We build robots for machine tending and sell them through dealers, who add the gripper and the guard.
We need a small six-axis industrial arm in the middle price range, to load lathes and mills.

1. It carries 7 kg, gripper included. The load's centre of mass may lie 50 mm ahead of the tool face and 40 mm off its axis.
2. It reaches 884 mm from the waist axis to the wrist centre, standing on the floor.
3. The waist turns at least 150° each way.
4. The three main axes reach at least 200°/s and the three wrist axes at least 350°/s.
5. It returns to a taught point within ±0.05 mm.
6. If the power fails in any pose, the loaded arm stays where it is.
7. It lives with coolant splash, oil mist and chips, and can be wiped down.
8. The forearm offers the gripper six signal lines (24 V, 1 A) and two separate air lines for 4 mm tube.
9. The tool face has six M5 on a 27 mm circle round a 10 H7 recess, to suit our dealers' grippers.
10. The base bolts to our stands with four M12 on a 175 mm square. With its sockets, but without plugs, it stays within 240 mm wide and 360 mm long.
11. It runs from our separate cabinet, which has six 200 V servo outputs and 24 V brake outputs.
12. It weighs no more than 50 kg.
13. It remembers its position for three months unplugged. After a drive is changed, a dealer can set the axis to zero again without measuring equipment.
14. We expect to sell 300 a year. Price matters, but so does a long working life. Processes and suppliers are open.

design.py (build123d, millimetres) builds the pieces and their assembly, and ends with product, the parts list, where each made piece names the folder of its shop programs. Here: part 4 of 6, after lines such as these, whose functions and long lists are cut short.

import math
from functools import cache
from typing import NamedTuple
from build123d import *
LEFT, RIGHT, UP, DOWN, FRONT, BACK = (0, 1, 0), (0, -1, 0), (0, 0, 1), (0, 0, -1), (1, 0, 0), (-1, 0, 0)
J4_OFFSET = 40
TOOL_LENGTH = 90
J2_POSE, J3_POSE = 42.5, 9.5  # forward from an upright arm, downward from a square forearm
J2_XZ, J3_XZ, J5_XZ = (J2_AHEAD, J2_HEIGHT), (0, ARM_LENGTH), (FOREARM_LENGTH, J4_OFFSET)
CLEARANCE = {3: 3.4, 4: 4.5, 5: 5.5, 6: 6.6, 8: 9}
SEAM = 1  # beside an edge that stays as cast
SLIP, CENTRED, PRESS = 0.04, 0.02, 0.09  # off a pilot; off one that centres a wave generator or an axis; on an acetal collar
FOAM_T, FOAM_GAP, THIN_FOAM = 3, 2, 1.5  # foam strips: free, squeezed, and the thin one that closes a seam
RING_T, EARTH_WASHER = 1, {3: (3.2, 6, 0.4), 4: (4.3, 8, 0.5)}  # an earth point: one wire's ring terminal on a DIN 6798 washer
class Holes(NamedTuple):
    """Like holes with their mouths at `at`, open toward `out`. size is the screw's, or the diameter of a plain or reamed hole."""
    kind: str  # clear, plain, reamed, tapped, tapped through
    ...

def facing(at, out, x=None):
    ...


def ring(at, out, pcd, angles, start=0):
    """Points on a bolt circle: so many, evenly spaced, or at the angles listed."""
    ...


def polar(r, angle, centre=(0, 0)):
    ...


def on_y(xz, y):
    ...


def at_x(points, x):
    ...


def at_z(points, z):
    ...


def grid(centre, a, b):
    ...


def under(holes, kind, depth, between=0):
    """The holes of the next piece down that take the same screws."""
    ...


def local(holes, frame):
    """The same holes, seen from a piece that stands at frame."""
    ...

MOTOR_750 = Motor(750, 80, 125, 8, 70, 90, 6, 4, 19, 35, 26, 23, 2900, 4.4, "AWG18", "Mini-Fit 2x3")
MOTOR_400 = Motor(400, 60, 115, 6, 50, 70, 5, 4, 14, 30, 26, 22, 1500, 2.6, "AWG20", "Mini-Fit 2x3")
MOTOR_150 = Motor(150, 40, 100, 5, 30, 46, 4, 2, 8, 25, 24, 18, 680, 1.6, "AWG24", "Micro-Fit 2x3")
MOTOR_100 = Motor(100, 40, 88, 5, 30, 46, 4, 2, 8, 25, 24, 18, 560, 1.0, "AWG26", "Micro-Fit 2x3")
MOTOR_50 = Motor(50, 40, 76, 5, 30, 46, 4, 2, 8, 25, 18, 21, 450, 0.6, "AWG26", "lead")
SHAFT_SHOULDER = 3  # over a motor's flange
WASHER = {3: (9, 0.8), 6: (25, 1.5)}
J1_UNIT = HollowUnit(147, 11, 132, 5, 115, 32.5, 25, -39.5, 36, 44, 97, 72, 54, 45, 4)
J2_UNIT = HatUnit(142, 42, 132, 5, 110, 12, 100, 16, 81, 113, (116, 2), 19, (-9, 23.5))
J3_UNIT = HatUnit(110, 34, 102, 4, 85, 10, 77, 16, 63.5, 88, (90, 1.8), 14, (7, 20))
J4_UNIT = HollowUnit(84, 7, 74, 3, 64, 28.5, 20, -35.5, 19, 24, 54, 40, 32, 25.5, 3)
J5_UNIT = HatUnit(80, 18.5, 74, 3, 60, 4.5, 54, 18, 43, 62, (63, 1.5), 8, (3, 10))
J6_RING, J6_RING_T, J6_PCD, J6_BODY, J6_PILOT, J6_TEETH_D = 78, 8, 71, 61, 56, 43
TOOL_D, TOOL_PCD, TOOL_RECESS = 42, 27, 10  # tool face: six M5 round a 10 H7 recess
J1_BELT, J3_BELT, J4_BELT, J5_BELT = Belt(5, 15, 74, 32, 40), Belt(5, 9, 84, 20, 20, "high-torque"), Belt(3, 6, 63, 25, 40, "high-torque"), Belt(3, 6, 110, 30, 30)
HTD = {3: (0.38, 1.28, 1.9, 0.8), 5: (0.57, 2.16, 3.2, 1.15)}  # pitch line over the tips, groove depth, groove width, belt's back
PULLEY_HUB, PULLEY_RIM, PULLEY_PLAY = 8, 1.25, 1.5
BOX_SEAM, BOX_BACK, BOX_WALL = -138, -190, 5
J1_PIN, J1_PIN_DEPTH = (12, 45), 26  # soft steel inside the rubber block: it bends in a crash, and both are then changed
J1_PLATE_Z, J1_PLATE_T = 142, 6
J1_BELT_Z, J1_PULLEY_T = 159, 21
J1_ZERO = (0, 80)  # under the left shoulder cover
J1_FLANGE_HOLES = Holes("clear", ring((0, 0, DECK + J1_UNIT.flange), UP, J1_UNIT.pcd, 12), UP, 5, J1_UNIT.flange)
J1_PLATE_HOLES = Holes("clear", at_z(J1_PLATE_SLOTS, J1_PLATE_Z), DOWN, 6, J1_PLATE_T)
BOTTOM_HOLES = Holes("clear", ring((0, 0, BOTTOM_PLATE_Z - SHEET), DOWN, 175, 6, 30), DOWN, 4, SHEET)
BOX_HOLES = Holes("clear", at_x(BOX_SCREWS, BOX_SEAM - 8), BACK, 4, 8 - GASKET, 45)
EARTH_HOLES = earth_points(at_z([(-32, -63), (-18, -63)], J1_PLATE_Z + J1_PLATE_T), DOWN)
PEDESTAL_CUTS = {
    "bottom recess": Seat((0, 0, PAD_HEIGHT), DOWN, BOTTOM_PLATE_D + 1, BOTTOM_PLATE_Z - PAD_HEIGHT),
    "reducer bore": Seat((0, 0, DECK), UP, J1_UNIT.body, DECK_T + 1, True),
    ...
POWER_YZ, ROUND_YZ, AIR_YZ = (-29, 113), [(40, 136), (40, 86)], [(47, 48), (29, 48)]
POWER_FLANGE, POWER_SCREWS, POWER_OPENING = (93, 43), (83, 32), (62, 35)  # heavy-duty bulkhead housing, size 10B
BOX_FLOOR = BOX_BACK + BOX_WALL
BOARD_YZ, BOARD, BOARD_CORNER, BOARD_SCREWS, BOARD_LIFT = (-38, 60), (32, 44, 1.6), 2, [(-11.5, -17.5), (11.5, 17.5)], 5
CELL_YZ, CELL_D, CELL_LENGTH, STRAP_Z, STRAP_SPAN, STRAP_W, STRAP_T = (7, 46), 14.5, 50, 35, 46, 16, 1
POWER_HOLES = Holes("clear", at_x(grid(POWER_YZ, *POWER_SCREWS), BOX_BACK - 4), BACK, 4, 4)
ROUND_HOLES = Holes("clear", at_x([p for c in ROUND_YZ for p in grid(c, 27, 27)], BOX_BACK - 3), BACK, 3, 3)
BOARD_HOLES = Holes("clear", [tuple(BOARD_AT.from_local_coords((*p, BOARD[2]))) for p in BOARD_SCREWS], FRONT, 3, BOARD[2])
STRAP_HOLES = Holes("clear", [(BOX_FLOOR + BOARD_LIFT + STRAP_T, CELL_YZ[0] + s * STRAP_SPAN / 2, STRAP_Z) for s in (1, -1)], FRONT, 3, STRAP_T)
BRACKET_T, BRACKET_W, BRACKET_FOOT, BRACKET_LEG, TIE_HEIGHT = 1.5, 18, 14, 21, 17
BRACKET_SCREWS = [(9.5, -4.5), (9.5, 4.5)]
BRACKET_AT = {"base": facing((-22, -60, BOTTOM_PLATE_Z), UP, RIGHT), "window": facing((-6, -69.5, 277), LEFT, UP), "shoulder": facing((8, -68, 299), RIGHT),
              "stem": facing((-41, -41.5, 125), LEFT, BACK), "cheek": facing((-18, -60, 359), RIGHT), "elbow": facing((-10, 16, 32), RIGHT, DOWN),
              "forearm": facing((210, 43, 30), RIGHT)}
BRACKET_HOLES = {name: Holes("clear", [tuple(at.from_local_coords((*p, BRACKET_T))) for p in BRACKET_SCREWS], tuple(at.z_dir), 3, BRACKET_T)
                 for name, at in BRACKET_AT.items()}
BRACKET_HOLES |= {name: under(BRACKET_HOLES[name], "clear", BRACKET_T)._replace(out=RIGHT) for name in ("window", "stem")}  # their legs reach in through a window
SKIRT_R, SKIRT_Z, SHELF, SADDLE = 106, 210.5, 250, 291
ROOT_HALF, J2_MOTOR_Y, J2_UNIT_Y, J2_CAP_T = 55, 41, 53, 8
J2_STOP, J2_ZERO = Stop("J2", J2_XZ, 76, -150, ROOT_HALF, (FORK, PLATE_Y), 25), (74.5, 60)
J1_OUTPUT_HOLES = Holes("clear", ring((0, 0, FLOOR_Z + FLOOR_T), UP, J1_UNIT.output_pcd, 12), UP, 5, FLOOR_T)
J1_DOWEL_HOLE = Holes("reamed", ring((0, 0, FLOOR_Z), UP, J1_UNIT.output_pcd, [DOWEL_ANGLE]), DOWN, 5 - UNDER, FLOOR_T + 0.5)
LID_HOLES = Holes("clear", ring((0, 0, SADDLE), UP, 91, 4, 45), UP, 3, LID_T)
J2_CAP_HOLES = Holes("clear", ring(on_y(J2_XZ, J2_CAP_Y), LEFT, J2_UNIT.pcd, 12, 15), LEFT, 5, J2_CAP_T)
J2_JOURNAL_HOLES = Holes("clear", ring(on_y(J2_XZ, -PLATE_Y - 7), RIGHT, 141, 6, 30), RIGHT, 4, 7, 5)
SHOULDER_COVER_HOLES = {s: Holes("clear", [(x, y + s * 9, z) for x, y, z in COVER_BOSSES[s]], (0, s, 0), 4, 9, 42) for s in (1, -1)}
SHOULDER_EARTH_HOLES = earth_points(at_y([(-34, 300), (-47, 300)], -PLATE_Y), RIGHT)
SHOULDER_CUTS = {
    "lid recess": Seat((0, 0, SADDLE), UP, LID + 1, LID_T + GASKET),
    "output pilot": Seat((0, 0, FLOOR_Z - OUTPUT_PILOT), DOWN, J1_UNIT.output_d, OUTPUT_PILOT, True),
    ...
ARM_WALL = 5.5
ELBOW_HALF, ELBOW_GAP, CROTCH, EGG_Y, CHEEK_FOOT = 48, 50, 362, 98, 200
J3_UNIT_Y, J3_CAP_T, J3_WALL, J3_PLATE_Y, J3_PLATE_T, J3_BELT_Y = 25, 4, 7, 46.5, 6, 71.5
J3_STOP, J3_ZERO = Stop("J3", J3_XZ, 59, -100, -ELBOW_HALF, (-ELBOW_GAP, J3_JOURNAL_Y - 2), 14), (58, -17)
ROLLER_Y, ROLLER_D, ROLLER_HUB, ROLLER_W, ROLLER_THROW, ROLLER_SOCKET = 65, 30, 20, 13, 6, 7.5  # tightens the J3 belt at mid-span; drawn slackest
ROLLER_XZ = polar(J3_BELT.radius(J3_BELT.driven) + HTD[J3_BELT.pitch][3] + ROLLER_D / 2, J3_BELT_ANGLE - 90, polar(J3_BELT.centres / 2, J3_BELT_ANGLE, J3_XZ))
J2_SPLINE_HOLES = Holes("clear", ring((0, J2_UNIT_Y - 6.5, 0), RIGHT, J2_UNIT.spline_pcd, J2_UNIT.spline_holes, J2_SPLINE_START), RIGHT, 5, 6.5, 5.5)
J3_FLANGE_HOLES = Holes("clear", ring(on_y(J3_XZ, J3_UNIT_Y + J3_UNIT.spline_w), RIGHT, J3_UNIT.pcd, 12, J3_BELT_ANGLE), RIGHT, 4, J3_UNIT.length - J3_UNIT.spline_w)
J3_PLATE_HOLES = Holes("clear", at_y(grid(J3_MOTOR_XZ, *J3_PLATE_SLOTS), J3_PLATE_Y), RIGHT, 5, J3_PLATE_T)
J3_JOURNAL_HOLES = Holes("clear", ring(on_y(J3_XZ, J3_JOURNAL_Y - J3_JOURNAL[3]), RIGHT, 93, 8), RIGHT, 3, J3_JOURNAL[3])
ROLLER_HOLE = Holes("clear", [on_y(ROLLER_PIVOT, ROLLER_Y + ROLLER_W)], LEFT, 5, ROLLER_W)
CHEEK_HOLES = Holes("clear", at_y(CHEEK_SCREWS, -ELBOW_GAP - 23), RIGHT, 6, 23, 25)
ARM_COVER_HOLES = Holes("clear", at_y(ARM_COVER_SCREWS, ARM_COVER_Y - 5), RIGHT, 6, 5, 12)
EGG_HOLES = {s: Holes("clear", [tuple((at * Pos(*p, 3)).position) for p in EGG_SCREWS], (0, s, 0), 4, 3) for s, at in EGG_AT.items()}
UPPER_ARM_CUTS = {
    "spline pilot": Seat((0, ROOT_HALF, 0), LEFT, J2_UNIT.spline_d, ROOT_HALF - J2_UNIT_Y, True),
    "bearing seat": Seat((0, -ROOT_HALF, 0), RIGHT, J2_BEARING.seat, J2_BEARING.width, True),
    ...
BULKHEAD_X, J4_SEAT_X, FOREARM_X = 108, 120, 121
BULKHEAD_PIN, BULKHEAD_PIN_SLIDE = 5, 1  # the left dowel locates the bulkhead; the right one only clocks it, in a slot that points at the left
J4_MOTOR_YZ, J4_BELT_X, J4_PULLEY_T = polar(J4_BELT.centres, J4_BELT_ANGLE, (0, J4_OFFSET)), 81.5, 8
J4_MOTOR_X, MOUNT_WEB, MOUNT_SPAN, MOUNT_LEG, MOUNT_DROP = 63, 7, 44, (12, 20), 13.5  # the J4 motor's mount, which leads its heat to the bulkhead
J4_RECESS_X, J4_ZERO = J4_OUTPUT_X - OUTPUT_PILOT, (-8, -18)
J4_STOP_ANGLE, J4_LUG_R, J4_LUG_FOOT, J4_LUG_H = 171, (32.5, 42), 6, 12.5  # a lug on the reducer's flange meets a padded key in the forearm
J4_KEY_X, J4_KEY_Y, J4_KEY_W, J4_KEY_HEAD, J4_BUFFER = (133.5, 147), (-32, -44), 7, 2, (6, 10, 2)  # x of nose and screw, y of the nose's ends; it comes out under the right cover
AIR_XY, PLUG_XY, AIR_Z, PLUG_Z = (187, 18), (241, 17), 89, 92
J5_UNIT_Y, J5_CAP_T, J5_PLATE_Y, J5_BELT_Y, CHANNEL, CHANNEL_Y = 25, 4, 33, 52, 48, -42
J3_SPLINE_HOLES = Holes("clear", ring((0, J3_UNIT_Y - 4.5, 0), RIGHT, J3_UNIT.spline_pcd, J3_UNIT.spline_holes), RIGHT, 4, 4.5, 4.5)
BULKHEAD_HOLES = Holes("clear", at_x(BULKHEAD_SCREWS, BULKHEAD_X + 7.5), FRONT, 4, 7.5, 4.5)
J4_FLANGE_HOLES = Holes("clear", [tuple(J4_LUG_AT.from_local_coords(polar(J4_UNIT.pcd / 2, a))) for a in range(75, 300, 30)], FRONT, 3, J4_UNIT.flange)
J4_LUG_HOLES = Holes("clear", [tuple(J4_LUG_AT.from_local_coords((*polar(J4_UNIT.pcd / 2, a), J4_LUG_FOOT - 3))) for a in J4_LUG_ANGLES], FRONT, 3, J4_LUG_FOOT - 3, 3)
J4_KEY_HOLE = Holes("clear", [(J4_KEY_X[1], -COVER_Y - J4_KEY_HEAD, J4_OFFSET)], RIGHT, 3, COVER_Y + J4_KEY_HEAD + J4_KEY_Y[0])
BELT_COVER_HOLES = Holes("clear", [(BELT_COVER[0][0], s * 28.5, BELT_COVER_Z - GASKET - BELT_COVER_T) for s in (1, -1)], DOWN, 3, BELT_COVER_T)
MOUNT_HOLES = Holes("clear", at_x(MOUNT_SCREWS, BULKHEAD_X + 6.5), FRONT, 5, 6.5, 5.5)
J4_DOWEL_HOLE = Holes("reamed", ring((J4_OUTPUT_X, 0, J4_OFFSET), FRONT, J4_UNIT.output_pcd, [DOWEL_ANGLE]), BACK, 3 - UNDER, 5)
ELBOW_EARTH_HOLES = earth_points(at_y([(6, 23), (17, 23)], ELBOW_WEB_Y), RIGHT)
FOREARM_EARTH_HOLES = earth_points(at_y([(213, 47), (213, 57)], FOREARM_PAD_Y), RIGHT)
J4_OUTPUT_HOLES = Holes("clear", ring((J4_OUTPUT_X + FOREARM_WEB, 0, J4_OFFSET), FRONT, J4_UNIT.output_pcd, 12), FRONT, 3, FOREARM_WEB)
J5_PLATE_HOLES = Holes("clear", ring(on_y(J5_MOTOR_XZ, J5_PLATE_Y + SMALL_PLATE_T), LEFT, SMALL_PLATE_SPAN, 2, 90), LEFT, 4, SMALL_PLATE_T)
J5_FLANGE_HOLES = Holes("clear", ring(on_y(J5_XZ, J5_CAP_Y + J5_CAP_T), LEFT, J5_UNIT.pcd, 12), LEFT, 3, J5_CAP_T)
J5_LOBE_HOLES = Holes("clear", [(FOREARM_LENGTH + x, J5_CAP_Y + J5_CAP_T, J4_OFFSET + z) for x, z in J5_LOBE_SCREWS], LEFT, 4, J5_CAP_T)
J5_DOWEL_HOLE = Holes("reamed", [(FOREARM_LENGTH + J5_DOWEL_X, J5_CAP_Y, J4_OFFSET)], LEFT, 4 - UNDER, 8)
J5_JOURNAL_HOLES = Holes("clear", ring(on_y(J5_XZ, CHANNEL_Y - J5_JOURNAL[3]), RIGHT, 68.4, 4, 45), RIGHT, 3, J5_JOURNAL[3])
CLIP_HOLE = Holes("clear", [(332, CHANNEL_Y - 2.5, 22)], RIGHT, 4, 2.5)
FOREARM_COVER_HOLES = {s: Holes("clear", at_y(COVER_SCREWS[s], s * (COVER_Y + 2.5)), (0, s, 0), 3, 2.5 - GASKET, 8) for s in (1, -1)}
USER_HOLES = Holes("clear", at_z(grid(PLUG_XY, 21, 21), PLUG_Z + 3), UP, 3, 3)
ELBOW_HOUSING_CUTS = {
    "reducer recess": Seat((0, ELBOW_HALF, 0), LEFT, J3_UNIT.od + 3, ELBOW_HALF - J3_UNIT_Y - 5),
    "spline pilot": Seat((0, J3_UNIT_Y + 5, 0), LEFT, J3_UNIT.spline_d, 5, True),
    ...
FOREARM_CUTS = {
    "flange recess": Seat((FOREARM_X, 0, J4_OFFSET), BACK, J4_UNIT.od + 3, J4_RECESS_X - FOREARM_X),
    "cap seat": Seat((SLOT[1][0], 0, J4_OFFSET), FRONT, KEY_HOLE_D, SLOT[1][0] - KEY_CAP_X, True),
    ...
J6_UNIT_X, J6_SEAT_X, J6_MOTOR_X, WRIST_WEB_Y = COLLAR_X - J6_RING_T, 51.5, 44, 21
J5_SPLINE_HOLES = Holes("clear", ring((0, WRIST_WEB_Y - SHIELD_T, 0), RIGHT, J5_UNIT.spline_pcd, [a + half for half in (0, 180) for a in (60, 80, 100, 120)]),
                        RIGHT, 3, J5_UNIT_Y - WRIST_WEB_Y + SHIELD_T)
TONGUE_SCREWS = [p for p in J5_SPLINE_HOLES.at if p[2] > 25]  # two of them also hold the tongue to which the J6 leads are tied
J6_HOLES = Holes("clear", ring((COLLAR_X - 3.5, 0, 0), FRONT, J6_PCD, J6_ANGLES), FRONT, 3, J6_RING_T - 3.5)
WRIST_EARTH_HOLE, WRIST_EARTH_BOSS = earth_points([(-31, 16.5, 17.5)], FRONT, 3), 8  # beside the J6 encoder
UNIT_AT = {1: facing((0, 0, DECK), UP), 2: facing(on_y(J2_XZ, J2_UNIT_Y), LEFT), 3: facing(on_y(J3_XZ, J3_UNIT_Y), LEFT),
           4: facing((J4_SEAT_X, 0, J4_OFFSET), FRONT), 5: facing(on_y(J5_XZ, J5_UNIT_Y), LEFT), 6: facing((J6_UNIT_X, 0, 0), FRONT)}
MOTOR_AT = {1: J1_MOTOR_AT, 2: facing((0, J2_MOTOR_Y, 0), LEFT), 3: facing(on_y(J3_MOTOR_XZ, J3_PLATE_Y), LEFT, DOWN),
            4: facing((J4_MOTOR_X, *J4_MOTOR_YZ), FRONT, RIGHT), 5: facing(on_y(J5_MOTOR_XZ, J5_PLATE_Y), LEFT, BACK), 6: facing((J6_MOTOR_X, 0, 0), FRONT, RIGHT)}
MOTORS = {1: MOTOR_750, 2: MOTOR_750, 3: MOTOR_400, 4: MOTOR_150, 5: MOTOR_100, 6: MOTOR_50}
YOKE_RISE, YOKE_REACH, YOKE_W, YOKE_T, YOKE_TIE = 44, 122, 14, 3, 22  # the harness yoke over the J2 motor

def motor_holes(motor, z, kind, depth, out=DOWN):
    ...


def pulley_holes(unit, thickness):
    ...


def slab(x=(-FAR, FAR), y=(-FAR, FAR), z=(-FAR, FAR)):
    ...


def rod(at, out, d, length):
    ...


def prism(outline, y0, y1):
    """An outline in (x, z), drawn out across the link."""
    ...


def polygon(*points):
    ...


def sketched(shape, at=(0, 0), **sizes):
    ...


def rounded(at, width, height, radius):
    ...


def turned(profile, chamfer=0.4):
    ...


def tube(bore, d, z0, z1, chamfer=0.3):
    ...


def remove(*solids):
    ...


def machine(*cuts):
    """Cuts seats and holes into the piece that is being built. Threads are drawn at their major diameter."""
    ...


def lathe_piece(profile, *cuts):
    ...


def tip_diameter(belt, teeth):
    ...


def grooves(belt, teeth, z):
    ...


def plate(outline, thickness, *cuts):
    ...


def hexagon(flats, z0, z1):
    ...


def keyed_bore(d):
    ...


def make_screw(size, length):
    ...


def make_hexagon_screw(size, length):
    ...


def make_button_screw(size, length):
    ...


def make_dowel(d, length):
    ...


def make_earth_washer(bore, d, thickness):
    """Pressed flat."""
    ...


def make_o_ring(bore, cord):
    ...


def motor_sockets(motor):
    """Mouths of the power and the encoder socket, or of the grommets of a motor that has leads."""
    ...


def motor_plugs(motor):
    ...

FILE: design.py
def flange_holes(unit):
    """The flat size 17 is tapped; the larger ones are drilled through."""
    if unit is J5_UNIT:
        return Holes("plain", ring((0, 0, unit.length), UP, unit.pcd, 12), UP, unit.screw, 9)
    return Holes("clear", ring((0, 0, unit.length), UP, unit.pcd, 12, 15), UP, unit.screw, unit.length)


def make_flexspline(unit):
    """The thin hat, with the bearing's outer ring under its brim and the groove of the cap's O-ring."""
    top, roller, (bore, cord) = unit.length, (unit.spline_w + unit.length - 3) / 2, unit.o_ring
    with BuildPart() as hat:
        add(turned([(unit.teeth_d - 1.6, 0.8), (unit.teeth_d, 0.8), (unit.teeth_d, top - 2.8), (unit.race_d, top - 2.8), (unit.race_d, roller + 3.3),
                    (unit.race_d + 5.4, roller), (unit.race_d, roller - 3.3), (unit.race_d, unit.spline_w), (unit.od - SLIP, unit.spline_w), (unit.od - SLIP, top),
                    (unit.race_d, top), (unit.race_d, top - 2), (unit.teeth_d - 1.6, top - 2)], 0))
        remove(tube(bore - 0.3 * cord, bore + 2.3 * cord, top - 0.8 * cord, top, 0))
        machine(flange_holes(unit))
    return hat.part


def make_wave_generator(teeth_d, bore, hub):
    """The oval cam in its flexible ball bearing, on a keyed hub."""
    with BuildPart() as cam:
        add(tube(bore + 10, teeth_d - 2, 1, teeth_d / 6))
        add(tube(bore, bore + 12, *hub, 0))
        remove(*keyed_bore(bore))
    return cam.part


J6_NOSE = TOOL_LENGTH - J6_UNIT_X
J6_HUB = (J6_MOTOR_X + SHAFT_SHOULDER - J6_UNIT_X, J6_MOTOR_X + MOTOR_50.reach + 0.5 - J6_UNIT_X)
TOOL_THREADS = Holes("plain", ring((0, 0, J6_NOSE), UP, TOOL_PCD, 6, 30), UP, 5, 8)


def zero_mark(r0, r1, z):
    """J6 reads zero where the scribed marks on housing and tool face meet."""
    return slab((r0, r1), (-0.3, 0.3), (z - 0.3, z))


def make_j6_housing():
    """Circular spline, flange and the output bearing's outer ring."""
    holes = Holes("clear", ring((0, 0, J6_HOLES.depth), UP, J6_PCD, 12, 15), UP, 3, J6_HOLES.depth)
    with BuildPart() as housing:
        add(turned([(J6_TEETH_D + 0.6, -2), (J6_PILOT - SLIP, -2), (J6_PILOT - SLIP, 0), (J6_RING - SLIP, 0), (J6_RING - SLIP, J6_RING_T), (J6_BODY, J6_RING_T),
                    (J6_BODY, J6_NOSE - 0.8), (TOOL_D + 0.8, J6_NOSE - 0.8), (TOOL_D + 0.8, J6_NOSE - 3), (TOOL_D + 6.6, J6_NOSE - 6), (J6_TEETH_D + 0.6, J6_NOSE - 9)]))
        machine(local(J6_HOLES, UNIT_AT[6])._replace(sink=4), holes._replace(at=[(x, y, J6_RING_T) for x, y, _ in holes.at], depth=J6_RING_T))
        remove(zero_mark(TOOL_D / 2, J6_BODY / 2, J6_NOSE - 0.8))
    return housing.part


def make_j6_output():
    """The cup-shaped flexspline and the tool face."""
    floor = J6_NOSE - 12
    return lathe_piece([(J6_TEETH_D - 1.6, 0.8), (J6_TEETH_D, 0.8), (J6_TEETH_D, J6_NOSE - 8.8), (TOOL_D + 6, J6_NOSE - 6), (TOOL_D, J6_NOSE - 3), (TOOL_D, J6_NOSE),
                        (TOOL_RECESS, J6_NOSE), (TOOL_RECESS, floor), (J6_TEETH_D - 1.6, floor)], TOOL_THREADS) - zero_mark(TOOL_D / 2 - 3, TOOL_D / 2, J6_NOSE)


def pulley_screw(belt, teeth, bore, hub, *_):
    """A stock pulley's set screw hole: in its hub, or between the teeth of one that has none."""
    rim, z = (bore / 2 + 6, (belt.width + PULLEY_PLAY + PULLEY_HUB) / 2 + PULLEY_RIM) if hub else (tip_diameter(belt, teeth) / 2, 0)
    return Holes("plain", [(0, rim, z)], LEFT, 4, rim - bore / 2 + 1)


def make_pulley(belt, teeth, bore, hub, flanges):
    """A single flange is on the hub's side."""
    tips, face = tip_diameter(belt, teeth), (belt.width + PULLEY_PLAY) / 2
    with BuildPart() as pulley:
        Cylinder(tips / 2, 2 * face)
        extrude(grooves(belt, teeth, 0), amount=face, both=True, mode=Mode.SUBTRACT)
        add([rod((0, 0, s * face), (0, 0, s), round(tips + 4.5), PULLEY_RIM) for s in (1, -1)[:flanges]])
        if hub:
            add(rod((0, 0, face), UP, bore + 12, PULLEY_RIM + PULLEY_HUB))
        remove(*keyed_bore(bore))
        machine(pulley_screw(belt, teeth, bore, hub))
    return pulley.part


def belt_point(belt, s, h):
    """s along the loop, clockwise from the top of the motor's pulley, and h outside the pitch line."""
    r1, r2, c = belt.radius(belt.motor), belt.radius(belt.driven), belt.centres
    a = math.asin((r1 - r2) / c)
    run, wrap, s = c * math.cos(a), r2 * (math.pi - 2 * a), s % (belt.teeth * belt.pitch)
    if s < run:
        return (r1 + h) * math.sin(a) + s * math.cos(a), (r1 + h) * math.cos(a) - s * math.sin(a)
    if s < run + wrap:
        return polar(r2 + h, math.degrees(math.pi / 2 - a - (s - run) / r2), (c, 0))
    if (s := s - run - wrap) < run:
        return c + (r2 + h) * math.sin(a) - s * math.cos(a), -(r2 + h) * math.cos(a) - s * math.sin(a)
    return polar(r1 + h, math.degrees(a - math.pi / 2 - (s - run) / r1))


def make_belt(belt):
    land, depth, width, back = HTD[belt.pitch]
    tooth = [(s * u * width, -land - v * depth) for s in (-1, 1) for u, v in ((0.18, 0.9), (0.42, 0.5), (0.47, 0))[::s]]
    (x1, y1), (x2, y2) = (belt_point(belt, s, back) for s in (0, math.sqrt(belt.centres ** 2 - (belt.radius(belt.driven) - belt.radius(belt.motor)) ** 2)))
    with BuildPart() as loop:
        with BuildSketch():
            with BuildLine():
                Line((x1, y1), (x2, y2))
                ThreePointArc((x2, y2), (belt.centres + belt.radius(belt.driven) + back, 0), (x2, -y2))
                Line((x2, -y2), (x1, -y1))
                ThreePointArc((x1, -y1), (-belt.radius(belt.motor) - back, 0), (x1, y1))
            make_face()
            add(polygon(*(belt_point(belt, k * belt.pitch + u, h) for k in range(belt.teeth) for u, h in tooth)), mode=Mode.SUBTRACT)
        extrude(amount=belt.width / 2, both=True)
    return loop.part


ROUND_SOCKET, ROUND_PLUG = (35, 27, 22, 23.6), (22, 31, 26, 32, 79, 10)  # one shell for encoders and user lines; their inserts and keys differ


def make_round_socket(flange, screws, thread, body, hinge=False):
    with BuildPart() as socket_:
        extrude(rounded((0, 0), flange, flange, 3), amount=3)
        add([rod((0, 0, 0), UP, thread, 15), rod((0, 0, 0), DOWN, body, 12)])
        machine(Holes("clear", at_z(grid((0, 0), screws, screws), 3), UP, 3, 3))
        if hinge:  # keeper of the dust cap
            add([slab((12, 20), (-5, 5), (2.6, 6)), rod((19, -10, 7), LEFT, 6, 20), rod((15, 0, 8.5), FRONT, 11, 14)])
    return socket_.part


def make_round_plug(thread, coupling, body, nut, length, flutes):
    """Coupling ring, back shell and gland nut; the nut is fluted, or a hexagon."""
    with BuildPart() as plug:
        add(turned([(thread, 7), (coupling, 7), (coupling, 26), (body + 1, 26), (body - 1, length - 2), (11, length - 2), (11, length - 16), (0, length - 16), (0, 15), (thread, 15)], 1))
        add(tube(14, nut, length - 15, length, 2) if flutes else hexagon(nut - 2.5, length - 11, length) & tube(14, nut, length - 11, length, 1.2))
        remove(*(rod(p, UP, 3, 12) for p in ring((0, 0, 15), UP, coupling + 1.4, 10)))
        if flutes:
            remove(*(rod(p, UP, 4, 15) for p in ring((0, 0, length - 15), UP, nut + 1.4, flutes)))
    return plug.part


def power_collar():
    return rounded((0, 0), 36, 66, 3)


def make_power_socket():
    with BuildPart() as housing:
        extrude(rounded((0, 0), *POWER_FLANGE[::-1], 3), amount=4)
        extrude(power_collar(), amount=22)
        extrude(rounded((0, 0), POWER_OPENING[1] - 1, POWER_OPENING[0] - 1, 4), amount=12, dir=DOWN)
        machine(local(POWER_HOLES, facing((BOX_BACK, *POWER_YZ), BACK)))
    return housing.part


def make_power_hood():
    gland = Plane((-22, 0, 66), z_dir=(-math.cos(math.radians(18)), 0, math.sin(math.radians(18))))
    with BuildPart() as hood:
        extrude(Plane.XY.offset(8.5) * rounded((0, 0), 55, 73, 4), amount=69.5)
        fillet(hood.edges().group_by(Axis.Z)[-1], 2.5)
        add([gland * piece for piece in (rod((0, 0, 0), UP, 19, 40), hexagon(27, 12, 16), hexagon(25, 21, 25), tube(13, 28, 31, 53, 3))])
        add([rod((-30, y, 20), FRONT, 11, 60) for y in (-22, 22)])  # locking pegs
        add(slab((25, 30.5), (-12, 12), (61, 74)))  # label holder
        add([prism(polygon((s * 27, 9), (s * 34, 9), (s * 34, 27), (s * 27, 60)), -9, 9) for s in (1, -1)])  # ribs that guard the clip
        extrude(power_collar(), amount=22, mode=Mode.SUBTRACT)
    return hood.part


def make_air_inlet():
    with BuildPart() as fitting:
        add([hexagon(16, 0, 3), rod((0, 0, 0), UP, 12, 11), rod((0, 0, 0), DOWN, 8, 12)])
        remove(rod((0, 0, -12), UP, 4, 30))
    return fitting.part


AIR_LINES = [(0, 3.5), (0, -3.5)]  # the tubes' sockets in the manifold's stem


def make_air_manifold():
    """Two separate circuits: each has one tube in and three self-sealing push-in ports out."""
    ports = ring((0, 0, 0), UP, 18, 6, 30)
    with BuildPart() as manifold:
        add([rod((0, 0, 0), UP, 27, 10), rod((0, 0, 0), DOWN, 16, 10), *(rod(p, UP, 8, 13) for p in [(0, 0, 0), *ports])])
        remove(*(rod((0, 0, 2), UP, 23, 3) - slab(y=(-1, 1))).solids())
        remove(*(rod(p, UP, 4, 14) for p in at_z(AIR_LINES, -10)), *(rod((x, y, 3), UP, 4, 12) for x, y, _ in ports))
    return manifold.part


def make_cell():
    return turned([(0, 0), (CELL_D, 0), (CELL_D, CELL_LENGTH), (0, CELL_LENGTH)], 0.8)


def make_cell_pad():
    return plate(sketched(Rectangle, width=2 * CELL_D - 2, height=STRAP_W), FOAM_T)


def make_p_clip():
    with BuildPart() as clip:
        add([slab((-5, 10), (-5, 5), (0, CLIP_HOLE.depth)), rod((10, -5, 4), LEFT, 8, 10)])
        remove(rod((10, -5, 4), LEFT, 5, 10), rod((0, 0, 0), UP, CLEARANCE[4], 5))
    return clip.part


def make_battery_board():
    return plate(rounded((0, 0), *BOARD[:2], BOARD_CORNER), BOARD[2], Holes("plain", at_z(BOARD_SCREWS, BOARD[2]), UP, 3.2, BOARD[2]))


BASE = Rot(0, 0, 180)
UPPER = BASE * Pos(on_y(J2_XZ, 0)) * Rot(0, J2_POSE, 0)
FORE = UPPER * Pos(on_y(J3_XZ, 0)) * Rot(0, J3_POSE, 0)
HAND = FORE * Pos(on_y(J5_XZ, 0))
FRAME = {"base": BASE, "shoulder": BASE, "upper arm": UPPER, "elbow": FORE, "forearm": FORE, "wrist": HAND, "tool": HAND}
MOTOR_LINK = {1: "base", 2: "upper arm", 3: "upper arm", 4: "elbow", 5: "forearm", 6: "wrist"}
BRACKET_LINK = {"base": "base", "window": "shoulder", "shoulder": "shoulder", "stem": "upper arm", "cheek": "upper arm", "elbow": "elbow", "forearm": "forearm"}
UNIT = {j: frame * Location(UNIT_AT[j]) for j, frame in enumerate((BASE, BASE, UPPER, FORE, FORE, HAND), 1)}
MOTOR = {j: FRAME[MOTOR_LINK[j]] * Location(at) for j, at in MOTOR_AT.items()}
BELTS = {1: (J1_BELT, J1_BELT_Z - J1_PLATE_Z), 3: (J3_BELT, J3_BELT_Y - J3_PLATE_Y), 4: (J4_BELT, J4_BELT_X - J4_MOTOR_X), 5: (J5_BELT, J5_BELT_Y - J5_PLATE_Y)}


def belt_places(j):
    """The belt, and the motor's rotor and the reducer's input turned so that their grooves meet its teeth."""
    belt, height = BELTS[j]
    to = (MOTOR[j].inverse() * UNIT[j]).position
    line = MOTOR[j] * Rot(0, 0, math.degrees(math.atan2(to.Y, to.X)))
    (x1, y1), (x2, y2) = belt_point(belt, 0, 0), belt_point(belt, belt.pitch * math.ceil(belt.centres / belt.pitch + 1), 0)
    return line * Pos(0, 0, height), line * Rot(0, 0, math.degrees(math.atan2(y1, x1))), line * Pos(belt.centres, 0, to.Z) * Rot(0, 0, math.degrees(math.atan2(y2, x2 - belt.centres)))


BELT, ROTOR, INPUT = ({j: belt_places(j)[k] for j in BELTS} for k in range(3))
ROTOR |= {j: MOTOR[j] for j in (2, 6)}
INPUT |= {2: MOTOR[2] * Pos(0, 0, J2_UNIT_Y - J2_MOTOR_Y), 6: MOTOR[6] * Pos(0, 0, J6_UNIT_X - J6_MOTOR_X)}
FRAME |= {f"J{j} input": at for j, at in INPUT.items()}
OVER = Rot(180, 0, 0)
# the J3 and J4 belts slide off the open ends of their motors' pulleys, with the motors in place
PULLEYS = {"J1 motor pulley": ((J1_BELT, J1_BELT.motor, MOTOR_750.shaft, True, 2), [ROTOR[1] * Pos(0, 0, BELTS[1][1])]),
           "J3 motor pulley": ((J3_BELT, J3_BELT.motor, MOTOR_400.shaft, True, 1), [ROTOR[3] * Pos(0, 0, BELTS[3][1]) * OVER]),
           "J3 pulley": ((J3_BELT, J3_BELT.driven, J3_UNIT.bore, True, 2), [INPUT[3] * Pos(0, 0, J3_BELT_Y - J3_UNIT_Y)]),
           "J4 motor pulley": ((J4_BELT, J4_BELT.motor, MOTOR_150.shaft, True, 1), [ROTOR[4] * Pos(0, 0, BELTS[4][1]) * OVER]),
           "J5 pulley": ((J5_BELT, J5_BELT.motor, MOTOR_100.shaft, False, 2), [ROTOR[5] * Pos(0, 0, BELTS[5][1]), INPUT[5] * Pos(0, 0, J5_BELT_Y - J5_UNIT_Y)])}
J2_KEY, J3_KEY = BASE * Location(J2_STOP.plane), UPPER * Location(J3_STOP.plane)
BUFFERS = {2: [J2_KEY * Location(at) for at in J2_STOP.buffers], 3: [J3_KEY * Location(at) for at in J3_STOP.buffers],
           4: [FORE * Location(facing((J4_KEY_X[0] + J4_BUFFER[0] / 2, -sum(J4_LUG_R) / 2, J4_OFFSET + s * (J4_KEY_W / 2 - J4_BUFFER[2])), (0, 0, s))) for s in (1, -1)]}
YOKE_AT = facing((0, J2_MOTOR_Y - MOTOR_750.flange, 0), LEFT, UP)


def seat(frame, at, out, x=None):
    return frame * Location(facing(at, out, x))


def on_holes(link, holes, lift=0):
    return [seat(FRAME[link], p, holes.out) * Pos(0, 0, lift) for p in holes.at]


def motor_screws(j):
    holes = motor_holes(MOTORS[j], -MOTORS[j].flange, "clear", 0)
    return [seat(MOTOR[j], p, DOWN) for p in holes.at]


def set_screw_place(at, sizes):
    return seat(at, (0, sizes[2] / 2 + 5, pulley_screw(*sizes).at[0][2]), LEFT)


J2_SCREWS = sorted(motor_screws(2), key=lambda at: (UPPER.inverse() * at).position.Z)
END_WASHER = {2: INPUT[2] * Pos(0, 0, J2_UNIT.hub[1]), 6: INPUT[6] * Pos(0, 0, J6_HUB[1])}
ROLLER = seat(UPPER, on_y(ROLLER_XZ, ROLLER_Y), LEFT)

# pins: diameter, length, body, the piece that they are pressed into, their holes, and how deep they stand in them
PINS = {"J1 stop pin": (*J1_PIN, "base", "Pedestal", PEDESTAL_CUTS["stop pin"], J1_PIN_DEPTH), "J1 dowel": (5, 16, "shoulder", "Shoulder", J1_DOWEL_HOLE, 8.5),
        "Dowel": (5, 16, "upper arm", "Upper arm", UPPER_ARM_CUTS["dowels"], 8), "Bulkhead dowel": (BULKHEAD_PIN, 16, "elbow", "Elbow housing", ELBOW_HOUSING_CUTS["dowels"], 8),
        "J4 dowel": (3, 10, "forearm", "Forearm", J4_DOWEL_HOLE, 5), "J5 dowel": (4, 12, "forearm", "Forearm", J5_DOWEL_HOLE, 8)}
# rubber plugs in the outer holes of the zero pin: body, piece, mouth, way out
ZERO_PLUGS = [("shoulder", "Shoulder", (*J1_ZERO, SHELF - SEAM), UP), ("shoulder", "Shoulder", SHOULDER_CUTS["J2 zero"].at[0], LEFT),
              ("upper arm", "Elbow cheek", on_y(polar(*J3_ZERO, J3_XZ), -ELBOW_GAP - ARM_WALL), RIGHT),
              ("forearm", "Forearm", (FOREARM_X + 5, *J4_ZERO), FRONT), ("forearm", "Forearm", FOREARM_CUTS["J5 zero"].at[0], RIGHT)]

# screws, ISO 4762 of class 12.9 but for those in LOW_HEADS: body, holes, length
# They are tightened for the aluminium, not for their class: M3 to 1.5 N m, M4 to 3.3, M5 to 6.5, M6 to 11
# Those that hold a link to a reducer's spline or output go into steel: M3 to 2 N m, M4 to 4, M5 to 9
# All but the earth screws go in with threadlocker, which also seals the through holes; faces round a reducer's grease take flange sealant. Neither is drawn
FASTENINGS = {
    "J1 pulley screw": ("J1 input", pulley_holes(J1_UNIT, J1_PULLEY_T), 25), "J1 flange screw": ("base", J1_FLANGE_HOLES, 20),
    "J1 plate screw": ("base", J1_PLATE_HOLES, 16), "Earth screw": ("base", EARTH_HOLES, 10),
    "Bottom screw": ("base", BOTTOM_HOLES, 10), "Rear cover screw": ("base", BOX_HOLES, 16), "Power socket screw": ("base", POWER_HOLES, 10),
    "Signal socket screw": ("base", ROUND_HOLES, 8), "Board screw": ("base", BOARD_HOLES, 6), "Strap screw": ("base", STRAP_HOLES, 6),
    "J1 output screw": ("shoulder", J1_OUTPUT_HOLES, 16), "Lid screw": ("shoulder", LID_HOLES, 8), "J2 cap screw": ("shoulder", J2_CAP_HOLES, 45),
    "J2 journal screw": ("shoulder", J2_JOURNAL_HOLES, 16), "Left shoulder screw": ("shoulder", SHOULDER_COVER_HOLES[1], 16),
    "Right shoulder screw": ("shoulder", SHOULDER_COVER_HOLES[-1], 16), "Shoulder earth screw": ("shoulder", SHOULDER_EARTH_HOLES, 8), "J2 stop screw": ("shoulder", J2_STOP.holes, 16),
    "J2 spline screw": ("upper arm", J2_SPLINE_HOLES, 16), "J3 flange screw": ("upper arm", J3_FLANGE_HOLES, 35), "J3 plate screw": ("upper arm", J3_PLATE_HOLES, 14),
    "Cheek screw": ("upper arm", CHEEK_HOLES, 35), "Arm cover screw": ("upper arm", ARM_COVER_HOLES, 16),
    "J3 journal screw": ("upper arm", J3_JOURNAL_HOLES, 10), "Roller screw": ("upper arm", ROLLER_HOLE, 20), "J3 stop screw": ("upper arm", J3_STOP.holes, 16),
    "Left elbow screw": ("upper arm", EGG_HOLES[1], 10), "Right elbow screw": ("upper arm", EGG_HOLES[-1], 10),
    "J3 spline screw": ("elbow", J3_SPLINE_HOLES, 12), "Bulkhead screw": ("elbow", BULKHEAD_HOLES, 16), "J4 flange screw": ("elbow", J4_FLANGE_HOLES, 16),
    "J4 mount screw": ("elbow", MOUNT_HOLES, 16), "Elbow earth screw": ("elbow", ELBOW_EARTH_HOLES, 6), "J4 pulley screw": ("J4 input", pulley_holes(J4_UNIT, J4_PULLEY_T), 12),
    "J4 lug screw": ("elbow", J4_LUG_HOLES, 20), "Belt cover screw": ("elbow", BELT_COVER_HOLES, 6), "J4 stop screw": ("forearm", J4_KEY_HOLE, 25),
    "J4 output screw": ("forearm", J4_OUTPUT_HOLES, 16), "J5 plate screw": ("forearm", J5_PLATE_HOLES, 12), "J5 flange screw": ("forearm", J5_FLANGE_HOLES, 10),
    "J5 cap screw": ("forearm", J5_LOBE_HOLES, 10), "J5 journal screw": ("forearm", J5_JOURNAL_HOLES, 8), "Clip screw": ("forearm", CLIP_HOLE, 8),
    "User socket screw": ("forearm", USER_HOLES, 8), "Left forearm screw": ("forearm", FOREARM_COVER_HOLES[1], 8),
    "Right forearm screw": ("forearm", FOREARM_COVER_HOLES[-1], 8), "Forearm earth screw": ("forearm", FOREARM_EARTH_HOLES, 8), "Wrist earth screw": ("wrist", WRIST_EARTH_HOLE, 6),
    "J5 spline screw": ("wrist", J5_SPLINE_HOLES._replace(at=[p for p in J5_SPLINE_HOLES.at if p not in TONGUE_SCREWS]), 10), "J6 flange screw": ("wrist", J6_HOLES, 14)}
LOW_HEADS = {"Lid screw": ("ISO4017", make_hexagon_screw), "Belt cover screw": ("ISO7380", make_button_screw)}  # a spanner reaches those of the lid under the arm's root
EARTH_SCREWS = {"Earth washer": ["Earth screw", "Shoulder earth screw", "Elbow earth screw", "Forearm earth screw"], "Wrist earth washer": ["Wrist earth screw"]}
# size, length, places, the body of each
SCREWS = {name: (holes.size, length, on_holes(link, holes), [link] * len(holes.at)) for name, (link, holes, length) in FASTENINGS.items()}
SCREWS |= {f"J{j} motor screw": (MOTORS[j].screw, length, motor_screws(j), [MOTOR_LINK[j]] * MOTORS[j].screws) for j, length in ((1, 14), (3, 12), (4, 12), (5, 10), (6, 12))}
SCREWS["J2 motor screw"] = (MOTOR_750.screw, 18, [at * Pos(0, 0, YOKE_T * (k > 1)) for k, at in enumerate(J2_SCREWS)], ["upper arm"] * 4)
SCREWS |= {f"J{j} end screw": (size, 2 * size, [END_WASHER[j] * Pos(0, 0, WASHER[size][1])], [f"J{j} input"]) for j, size in ((2, 6), (6, 3))}
SCREWS["Tongue screw"] = (3, 12, on_holes("wrist", J5_SPLINE_HOLES._replace(at=TONGUE_SCREWS), BRACKET_T), ["wrist"] * 2)
SCREWS["Bracket screw"] = (3, 6, [at for name, link in BRACKET_LINK.items() for at in on_holes(link, BRACKET_HOLES[name])], [link for link in BRACKET_LINK.values() for _ in BRACKET_SCREWS])


def screws(name):
    size, length, places, _ = SCREWS[name]
    return copies(screw_kind(name)[1](size, length), *places)


def screw_kind(name):
    return LOW_HEADS.get(name, ("ISO4762", make_screw))


def earth_washers(name):
    points = [FASTENINGS[screw][:2] for screw in EARTH_SCREWS[name]]
    return copies(make_earth_washer(*EARTH_WASHER[points[0][1].size]), *(at for link, holes in points for at in on_holes(link, holes, -holes.depth)))


def pins(name):
    d, length, link, _, holes, depth = PINS[name]
    return copies(make_dowel(d, length), *on_holes(link, holes, -depth))


def pulleys(name):
    sizes, places = PULLEYS[name]
    return copies(make_pulley(*sizes), *places)


def o_ring(j, unit):
    """Squeezed a fifth between the brim's groove and the cap."""
    return UNIT[j] * Pos(0, 0, unit.length - 0.4 * unit.o_ring[1]) * make_o_ring(*unit.o_ring)


def copies(piece, *places):
    return [at * piece for at in places]


# ================================================================ harness
# Supply, all from the cabinet, whose stop circuit cuts the drives and drops the brakes:
#   six servo drives, 200 V: U, V, W and earth on the power socket; 4.4, 4.4, 2.6, 1.6, 1.0 and 0.6 A
#   at each reducer's peak torque they limit the current, to 8, 10.2, 6, 3, 2 and 2 A: J1 and J2 have 16 A contacts there, and 13 A ones at the motor
#   earth: each motor has its own core; besides, a bonding wire runs from the socket's leading contact over pedestal, shoulder, elbow and forearm to the wrist,
#   with a screw, a serrated washer and a ring terminal for each wire's end; the upper arm has the earth cores of the two motors that are screwed to it
#   six brake outputs, 24 V, 0.4 A each, on the power socket
#   six encoder inputs, 5 V, 0.1 A each, with an RS-485 pair, on the upper signal socket
#   two 3.6 V cells keep the encoders' turn counts through the battery board, 0.1 mA an encoder; a 100 ohm resistor and a diode guard each cell
#   six user lines, 24 V, 1 A, from the lower signal socket, which is keyed otherwise, to the forearm
#   two 4 mm air lines, switched by valves outside the robot
def point(frame, at):
    return [round(v, 2) for v in (frame * Pos(at)).position]


def way(frame, out):
    return [round(v, 5) for v in (frame * Pos(out)).position - frame.position]


def crimp_contacts(copy, frame, names, per_row, pitch):
    """They are crimped on the bench, and latch into the socket's insert from behind."""
    rows = math.ceil(len(names) / per_row)
    pins = {str(name): point(frame, ((k // per_row - (rows - 1) / 2) * pitch, (k % per_row - (per_row - 1) / 2) * pitch, -12)) for k, name in enumerate(names)}
    return {"on": copy, "by": "ferrule", "at": point(frame, (0, 0, -12)), "out": way(frame, DOWN), "pins": pins}


POWER_SOCKET, AIR_INLETS = seat(BASE, (BOX_BACK, *POWER_YZ), BACK), [seat(BASE, p, BACK) for p in at_x(AIR_YZ, BOX_BACK)]
SIGNAL_SOCKETS = [seat(BASE, (BOX_BACK, *c), BACK) for c in ROUND_YZ]
USER_SOCKET, AIR_MANIFOLD = seat(FORE, (*PLUG_XY, PLUG_Z), UP), seat(FORE, (*AIR_XY, AIR_Z), UP)
CELLS = [seat(BASE, (BOX_FLOOR + CELL_D / 2, CELL_YZ[0] + s * CELL_D / 2, CELL_YZ[1] - CELL_LENGTH / 2), UP) for s in (-1, 1)]
MOTOR_COPY = {1: "750 W {}-1", 2: "750 W {}-2", 3: "400 W {}-1", 4: "150 W {}-1", 5: "100 W {}-1", 6: "50 W {}-1"}


def led(frame, *points):
    return [point(frame, p) for p in points]


def tie(copy, frame, at, along, after):
    return {"tie": copy, "at": point(frame, at), "along": way(frame, along), "after": after}


def bracket_tie(name, beside, after, along=LEFT):
    return tie(f"Tie bracket-{list(BRACKET_LINK).index(name) + 1}", FRAME[BRACKET_LINK[name]] * Location(BRACKET_AT[name]), (-beside, 0, TIE_HEIGHT), along, after)


def earth_rings(name, screw, out, after):
    """The wire from the base ends under the first screw, and the one that goes on starts under the second."""
    link, holes, _ = FASTENINGS[screw]
    frame = FRAME[link]
    return {f"{name} {role}": {"on": f"{screw}-{k}", "by": f"ring M{holes.size}", "at": point(frame, at), "out": way(frame, Vector(out).normalized()), "row": way(frame, holes.out), "after": after}
            for k, (role, at) in enumerate(zip(("in", "out"), under(holes._replace(depth=RING_T), "tapped", 0).at), 1)}


def air_fitting(copy, frame, at, **more):
    return {"on": copy, "by": "fitting", "at": point(frame, at), "out": way(frame, DOWN), **more}


def motor_ends(j, after=None):
    out, row = ((1, -2, 0), UP) if MOTORS[j].plug == "lead" else (FRONT, LEFT)
    return {f"{name}{j}": {"on": MOTOR_COPY[j].format(part), "by": plug, "at": point(MOTOR[j], mouth), "out": way(MOTOR[j], out), "row": way(MOTOR[j], row),
                           **({"after": after} if after else {}), "keyed": "numbered sleeve and length of branch", **({"amps": 13} if plug == MOTOR_750.plug else {})}  # Mini-Fit with high-current contacts
            for name, part, plug, mouth in zip("me", ("stator", "encoder"), motor_plugs(MOTORS[j]), motor_sockets(MOTORS[j]))}


# plug pairs where the harnesses part, behind the arm cover and the right forearm cover: plug, place, free length before and behind it
ARM_PAIRS = {"drives": ("Micro-Fit 2x10", (-22, -24, 175), 52, 47), "signals": ("Micro-Fit 2x11", (-20, -12, 175), 54, 47), "user": ("Micro-Fit 2x3", (4, -24, 175), 70, 55),
             "air 1": ("fitting", (-48, -22, 175), 55, 63), "air 2": ("fitting", (-48, -10, 175), 57, 65)}
J6_PAIRS = {"J6 drive": ("Micro-Fit 2x5", (262, -28, -2), 140, 80), "J6 signals": ("Micro-Fit 2x4", (262, -16, -2), 135, 90)}


def pair_halves(pairs, frame, out, row, other, after, **more):
    return {name: {"by": plug, "at": point(frame, at), "out": way(frame, out), "row": way(frame, row), "mates": f"{other}.{name}", "after": after, **more}
            for name, (plug, at, *_) in pairs.items()}


def motor_lines(j, drive, signals, backup, to_drive, to_signals):
    """Wires and data pair of one motor. Each end is given with this motor's pins, or with the number of pins that come before them."""
    def pin(end, k):
        name, pins_ = end
        return f"{name}.{pins_[k - 1] if isinstance(pins_, list) else pins_ + k}"

    motor = MOTORS[j]
    cores = [*((f"J{j}_{net}", motor.wire, colour, motor.amps) for net, colour in zip("UVW", ("red", "white", "black"))),
             (f"J{j}_BRAKE+", "AWG26", "brown", 0.4), (f"J{j}_BRAKE-", "AWG26", "blue", 0.4), ("PE", motor.wire, "green-yellow", 0)]
    wires = [[net, pin(drive, k), pin(to_drive, k), f"{size} PTFE flex 600 V {colour}", amps] for k, (net, size, colour, amps) in enumerate(cores, 1)]
    wires += [[f"J{j}_{net}", pin(signals, k), pin(to_signals, k), f"AWG28 PTFE flex {colour}", 0.1] for k, net, colour in ((1, "5V", "red"), (2, "0V", "black"))]
    wires += [[net, pin(backup, k), pin(to_signals, 5 + k), f"AWG28 PTFE flex {colour}", 0.001] for k, net, colour in ((1, "VBAT", "orange"), (2, "GND", "brown"))]
    return wires, {"kind": "1x2x0.08 screened twisted-pair PTFE robot cable", "d": 2.2, "from": signals[0], "to": to_signals[0],
                   "cores": [[f"J{j}_{net}", str(signals[1] + k), str(to_signals[1] + k), colour, 0.01] for k, net, colour in ((3, "SD+", "blue"), (4, "SD-", "violet"), (5, "SCREEN", "grey"))]}


def at_power_socket(j):
    """U, V, W, brake and earth. Pins 1 to 8 (16 A, 400 V): J1 and J2 with their earths; 9 to 20 (10 A, 250 V): the phases of J3 to J6; 21 to 36 (160 V): brakes, and the other earths."""
    first, earth = (4 * j - 3, 4 * j) if j < 3 else (3 * j, 30 + j)
    return "power", [first, first + 1, first + 2, 19 + 2 * j, 20 + 2 * j, earth]


def at_arm_pairs(j):
    return ("drives", 6 * (j - 4)), ("signals", 7 * (j - 4))


def at_motor(j):
    return (f"m{j}", 0), (f"e{j}", 0)


def conductors(lines, earths, user=None, air=None):
    wires = [wire for motor_wires, _ in lines for wire in motor_wires] + [["PE", a, b, f"{size} PTFE flex green-yellow"] for a, b, size in earths]
    wires += [[f"IO{k}", f"{user[0]}.{k}", f"{user[1]}.{k}", "AWG26 PTFE flex grey", 1] for k in range(1, 7) if user]
    return {"wires": wires, "cables": [pair for _, pair in lines] + [{"kind": "PU hose 4x2", "d": 4, "from": f"{air[0]} {k}", "to": f"{air[1]} {k}"} for k in (1, 2) if air]}


def crossing(*via):
    """Across a joint the wires lie loose and greased in a braid, each free to twist on its own."""
    return {"via": list(via), "cover": "braid"}


BASE_LAID, FOREARM_LAID, J6_LAID = "Shoulder earth screw-1", "J3 journal screw-1", "J6 flange screw-1"


def base_harness():
    ends = {"power": crimp_contacts("Power socket-1", POWER_SOCKET, [*range(1, 37), "PE"], 10, 5.5), "encoders": crimp_contacts("Signal socket-1", SIGNAL_SOCKETS[0], range(1, 31), 6, 3),
            "user in": crimp_contacts("IO socket-1", SIGNAL_SOCKETS[1], range(1, 7), 3, 3.2), "backup": {"board": "Battery board-1", "ref": "J3"},
            **{f"inlet {k}": air_fitting(f"Air inlet-{k}", at, (0, 0, -12)) for k, at in enumerate(AIR_INLETS, 1)},
            **earth_rings("earth", "Earth screw", (-1, -1, 0), BASE_LAID), **earth_rings("shoulder earth", "Shoulder earth screw", DOWN, BASE_LAID),
            **motor_ends(1, BASE_LAID), **motor_ends(2), **motor_ends(3, "J3 plate screw-1"),
            **pair_halves(ARM_PAIRS, UPPER, DOWN, FRONT, "Forearm", FOREARM_LAID, body="upper arm", fitted_in_place=True)}
    yoke = UPPER * Location(YOKE_AT)
    holds = {"box": {"at": point(BASE, (-122, -55, 100)), "along": way(BASE, FRONT)},
             "base": bracket_tie("base", 10, "@bottom"), "window": bracket_tie("window", 7.5, BASE_LAID, UP),
             "shoulder": bracket_tie("shoulder", 8.5, BASE_LAID), "stem": bracket_tie("stem", 7, FOREARM_LAID),
             "yoke tip": tie("Harness yoke-1", yoke, (YOKE_TIE, YOKE_W / 2 + 7.5, -YOKE_REACH - 5), FRONT, "J2 motor screw-1"),
             "yoke": tie("Harness yoke-1", yoke, (YOKE_RISE + 9.5, YOKE_W / 2, -64), UP, "J2 motor screw-1")}  # the yoke stands between bundle and motor
    coil = [(*polar(40, 45 * k - 90, (34, 0)), 28 + 5 * k) for k in range(13)]
    runs = [
        ["power", 90, "box"], ["encoders", 150, *led(BASE, (-152, 15, 130), (-147, -40, 108)), "box"], ["user in", 145, *led(BASE, (-152, 15, 88), (-147, -40, 96)), "box"],
        ["inlet 1", 150, *led(BASE, (-150, 25, 55), (-146, -35, 90)), "box"], ["inlet 2", 135, *led(BASE, (-156, 10, 58), (-150, -35, 88)), "box"], ["backup", 85, "box"],
        ["box", 110, *led(BASE, (-80, -56, 120), (-52, -74, 138)), "earth in"], ["box", 125, *led(BASE, (-80, -54, 114), (-40, -79, 136)), "earth out"],
        ["box", 140, *led(BASE, (-90, -55, 80), (-58, -54, 36)), "base"],
        ["base", 110, *led(BASE, (0, -42, 35), (-12, -14, 68)), "m1"], ["base", 115, *led(BASE, (0, -38, 22), (-25, -6, 32)), "e1"],
        crossing("base", 690, *led(BASE, *coil, (8, 26, 96), (0, 6, 116), (0, 0, 143), (0, 2, 240), (-2, -8, 260), (-5, -28, 269)), "window"),
        crossing("window", 55, *led(BASE, (-3, -79, 274)), "shoulder"),
        *(["window", length, *led(BASE, (-12, -73, 266), (x + 8, -76, 268), (x, -71, 280)), f"shoulder earth {role}"] for role, length, x in (("in", 70, -34), ("out", 82, -47))),
        crossing("shoulder", 255, *led(BASE, (-8, -92, 335), (-6, -100, 372)), "yoke tip"),
        ["yoke tip", 85, *led(UPPER, (13, -88, 42), (11, -66, 50)), "yoke"], ["yoke tip", 92, *led(UPPER, (24, -90, 38), (42, -80, 28), (49, -70, 10)), "e2"],
        ["yoke", 135, *led(UPPER, (28, -8, 54), (62, -12, 40), (73, -22, 12)), "m2"], ["yoke", 115, *led(UPPER, (-2, -6, 68), (-28, -16, 95)), "stem"],
        ["stem", 135, *led(UPPER, (-30, 2, 165), (-16, 0, 215)), "m3"], ["stem", 160, *led(UPPER, (-38, 2, 165), (-34, -10, 215), (-24, -32, 238)), "e3"],
        *(["stem", length, name] for name, (_, _, length, _) in ARM_PAIRS.items())]
    lines = [motor_lines(j, at_power_socket(j), ("encoders", 5 * j - 5), ("backup", 2 * j - 2), *(at_motor(j) if j < 4 else at_arm_pairs(j))) for j in MOTORS]
    earths = [("power.PE", "earth in.1", "AWG16"), ("earth out.1", "shoulder earth in.1", "AWG18"), ("shoulder earth out.1", "drives.19", "AWG18")]
    return {"name": "Base", "after": BASE_LAID, "ends": ends, "holds": holds, "runs": runs, **conductors(lines, earths, ("user in", "user"), ("inlet", "air"))}


def forearm_harness():
    closed = "Forearm earth screw-1"
    ends = {**pair_halves(ARM_PAIRS, UPPER, UP, FRONT, "Base", FOREARM_LAID, body="upper arm"), **motor_ends(4, "Bulkhead screw-1"), **motor_ends(5, "J5 plate screw-1"),
            **earth_rings("elbow earth", "Elbow earth screw", UP, "Elbow earth screw-1"), **earth_rings("forearm earth", "Forearm earth screw", FRONT, closed),
            "user out": crimp_contacts("User socket-1", USER_SOCKET, range(1, 7), 3, 3.2),
            **{f"outlet {k}": air_fitting("Air manifold-1", AIR_MANIFOLD, at, after="Air manifold-1") for k, at in enumerate(at_z(AIR_LINES, -10), 1)},
            **pair_halves(J6_PAIRS, FORE, BACK, UP, "J6 leads", J6_LAID, body="forearm", fitted_in_place=True)}
    holds = {"fan": {"at": point(UPPER, (-14, -24, 222)), "along": way(UPPER, UP), "body": "upper arm"},
             "cheek": bracket_tie("cheek", 7, FOREARM_LAID), "elbow": bracket_tie("elbow", 7, FOREARM_LAID), "forearm": bracket_tie("forearm", 6, closed)}
    coil = [(168 + 2.5 * k, *polar(28, 45 * k + 45, (-2, 28))) for k in range(1, 15)]
    runs = [
        *([name, length, "fan"] for name, (*_, length) in ARM_PAIRS.items()), crossing("fan", 181, *led(UPPER, (-2, -46, 248), (-8, -74, 264), (-19, -78, 320)), "cheek"),
        crossing("cheek", 310, *led(UPPER, (-20, -79, 390), (-15, -78, 425)), *led(FORE, (-20, -50, 17), (-36, -18, 32)), "elbow"),
        ["elbow", 95, *led(FORE, (13, -15, 33), (12, -42, 16)), "m4"], ["elbow", 106, *led(FORE, (8, -18, 33), (-10, -42, 14)), "e4"],
        *(["elbow", length, *led(FORE, (x, 7, 50)), f"elbow earth {role}"] for role, length, x in (("in", 45, 5), ("out", 52, 12))),
        crossing("elbow", 570, *led(FORE, (30, 0, 40), (62, 0, 40), (148, 0, 40), (162, 6, 47), *coil), "forearm"),
        ["forearm", 70, *led(FORE, (214, 23, 52), (236, 18, 62)), "user out"],
        *(["forearm", length, *led(FORE, (214, 26, z + 2), (232, 31, z)), f"forearm earth {role}"] for role, length, z in (("in", 65, 47), ("out", 72, 57))),
        *(["forearm", length, f"outlet {k}"] for k, length in ((1, 55), (2, 57))),
        ["forearm", 90, *led(FORE, (212, 18, 54), (230, -8, 48)), "m5"], ["forearm", 115, *led(FORE, (210, 16, 56), (228, -24, 50)), "e5"],
        *(["forearm", length, *led(FORE, (210, 16, 54), (220, -6, 44), (224, y, 10)), name] for name, (_, (_, y, _), length, _) in J6_PAIRS.items())]
    lines = [motor_lines(j, *at_arm_pairs(j), ("signals", 7 * (j - 4) + 5), *(at_motor(j) if j < 6 else [(name, 0) for name in J6_PAIRS])) for j in (4, 5, 6)]
    earths = [("drives.19", "elbow earth in.1", "AWG18"), ("elbow earth out.1", "forearm earth in.1", "AWG18"), ("forearm earth out.1", "J6 drive.7", "AWG20")]
    return {"name": "Forearm", "after": "Elbow earth screw-1", "ends": ends, "holds": holds, "runs": runs, **conductors(lines, earths, ("user", "user out"), ("air", "outlet"))}
